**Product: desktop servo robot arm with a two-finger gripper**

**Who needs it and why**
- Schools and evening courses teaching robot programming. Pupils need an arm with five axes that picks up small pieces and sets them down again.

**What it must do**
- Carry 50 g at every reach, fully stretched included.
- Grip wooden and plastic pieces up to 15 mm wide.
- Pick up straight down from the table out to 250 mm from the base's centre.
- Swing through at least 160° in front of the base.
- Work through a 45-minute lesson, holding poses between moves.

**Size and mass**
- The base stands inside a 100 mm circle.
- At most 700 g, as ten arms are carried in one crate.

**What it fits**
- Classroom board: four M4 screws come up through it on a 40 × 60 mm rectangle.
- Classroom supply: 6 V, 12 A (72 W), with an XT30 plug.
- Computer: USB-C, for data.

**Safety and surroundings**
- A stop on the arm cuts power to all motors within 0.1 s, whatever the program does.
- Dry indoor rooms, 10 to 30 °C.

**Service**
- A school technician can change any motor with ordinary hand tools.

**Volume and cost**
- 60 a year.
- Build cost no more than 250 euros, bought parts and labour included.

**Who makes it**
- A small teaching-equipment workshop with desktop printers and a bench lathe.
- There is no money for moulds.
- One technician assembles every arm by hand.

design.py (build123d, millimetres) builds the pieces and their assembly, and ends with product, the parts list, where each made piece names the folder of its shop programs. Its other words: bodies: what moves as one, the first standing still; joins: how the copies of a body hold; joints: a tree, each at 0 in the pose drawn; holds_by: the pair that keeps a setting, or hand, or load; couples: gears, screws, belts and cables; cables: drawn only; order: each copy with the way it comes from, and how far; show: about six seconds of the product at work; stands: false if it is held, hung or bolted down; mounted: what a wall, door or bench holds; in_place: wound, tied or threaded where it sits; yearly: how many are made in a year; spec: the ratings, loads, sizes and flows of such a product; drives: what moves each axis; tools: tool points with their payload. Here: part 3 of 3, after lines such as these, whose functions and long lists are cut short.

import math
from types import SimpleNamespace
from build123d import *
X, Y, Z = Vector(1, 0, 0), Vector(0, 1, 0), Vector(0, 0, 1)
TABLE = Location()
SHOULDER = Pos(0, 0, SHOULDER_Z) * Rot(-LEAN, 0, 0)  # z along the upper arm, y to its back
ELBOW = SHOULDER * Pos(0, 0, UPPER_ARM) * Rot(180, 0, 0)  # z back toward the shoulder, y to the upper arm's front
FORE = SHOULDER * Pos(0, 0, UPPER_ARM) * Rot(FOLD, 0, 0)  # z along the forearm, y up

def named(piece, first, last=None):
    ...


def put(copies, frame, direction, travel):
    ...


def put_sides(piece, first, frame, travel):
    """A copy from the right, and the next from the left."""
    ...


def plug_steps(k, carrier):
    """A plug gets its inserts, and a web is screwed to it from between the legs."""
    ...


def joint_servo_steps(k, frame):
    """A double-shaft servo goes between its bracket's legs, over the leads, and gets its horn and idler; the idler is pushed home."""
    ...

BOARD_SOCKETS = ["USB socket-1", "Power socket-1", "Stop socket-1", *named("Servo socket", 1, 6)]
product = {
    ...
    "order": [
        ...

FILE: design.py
        {"group": "elbow end", "steps": plug_steps(1, "Servo bracket-2")},
        {"group": "arm", "steps": [*plug_steps(0, "Servo bracket-1"), put("Upper arm tube-1", SHOULDER, Z, 30), *put_sides("Tube screw", 1, SHOULDER, 15),
                                   put("@elbow end", SHOULDER, Z, 30), *put_sides("Tube screw", 3, SHOULDER, 15),
                                   # those three and the elbow's lead go through the upper arm while both brackets are empty
                                   *joint_servo_steps(1, ELBOW), *joint_servo_steps(0, SHOULDER),
                                   put("@forearm", FORE, Z, 50), put(named("Yoke screw", 1, 4) + ["Horn screw-2"], FORE, X, 15), put(named("Yoke screw", 5, 8), FORE, -X, 15)]},
        # all five leads go through disc and deck, and the arm is lowered into its cradles
        put("@arm", TABLE, Z, 40),
        put(named("Cheek screw", 1, 4) + ["Horn screw-1"], TABLE, X, 25),
        put(named("Cheek screw", 5, 8), TABLE, -X, 25),
        {"put": ["Cable tie-1"], "in_place": "tied"},
        {"group": "controller", "steps": [{"put": ["Controller board-1"]}, put(BOARD_SOCKETS, TABLE, Z, 15), put(["Stop plug-1", *named("Servo plug", 1, 6)], TABLE, Z, 15)]},
        {"put": ["@controller"], "path": [[0, -1.5, 0], [0, 0, -25]]},
        put(named("Board screw", 1, 4), TABLE, -Z, 20),
        {"group": "floor", "steps": [{"put": ["Floor plate-1"]}, put(named("Anchor insert", 1, 4), TABLE, Z, 15)]},
        put("@floor", TABLE, -Z, 20),
        put(named("Floor screw", 1, 4), TABLE, -Z, 20),
    ],
    "show": [
        {"move": {"yaw": -50, "shoulder": 79, "elbow": -26, "wrist pitch": -23}, "seconds": 1.3},
        {"move": {"grip": 40}, "seconds": 0.5},
        {"move": {"yaw": 0, "shoulder": 25, "elbow": -60, "wrist pitch": -70, "wrist roll": 80}, "seconds": 1.2},
        {"move": {"yaw": 55, "shoulder": 79, "elbow": -26, "wrist pitch": -23, "wrist roll": -45}, "seconds": 1.4},
        {"move": {"grip": 0}, "seconds": 0.5},
        {"move": {"yaw": 0, "shoulder": 0, "elbow": 0, "wrist pitch": 0, "wrist roll": 0}, "seconds": 1.2},
    ],
    "stands": False,
    "mounted": ["Floor plate-1"],
    "spec": {"grams": 550, "volts": 6, "watts": 72},
}
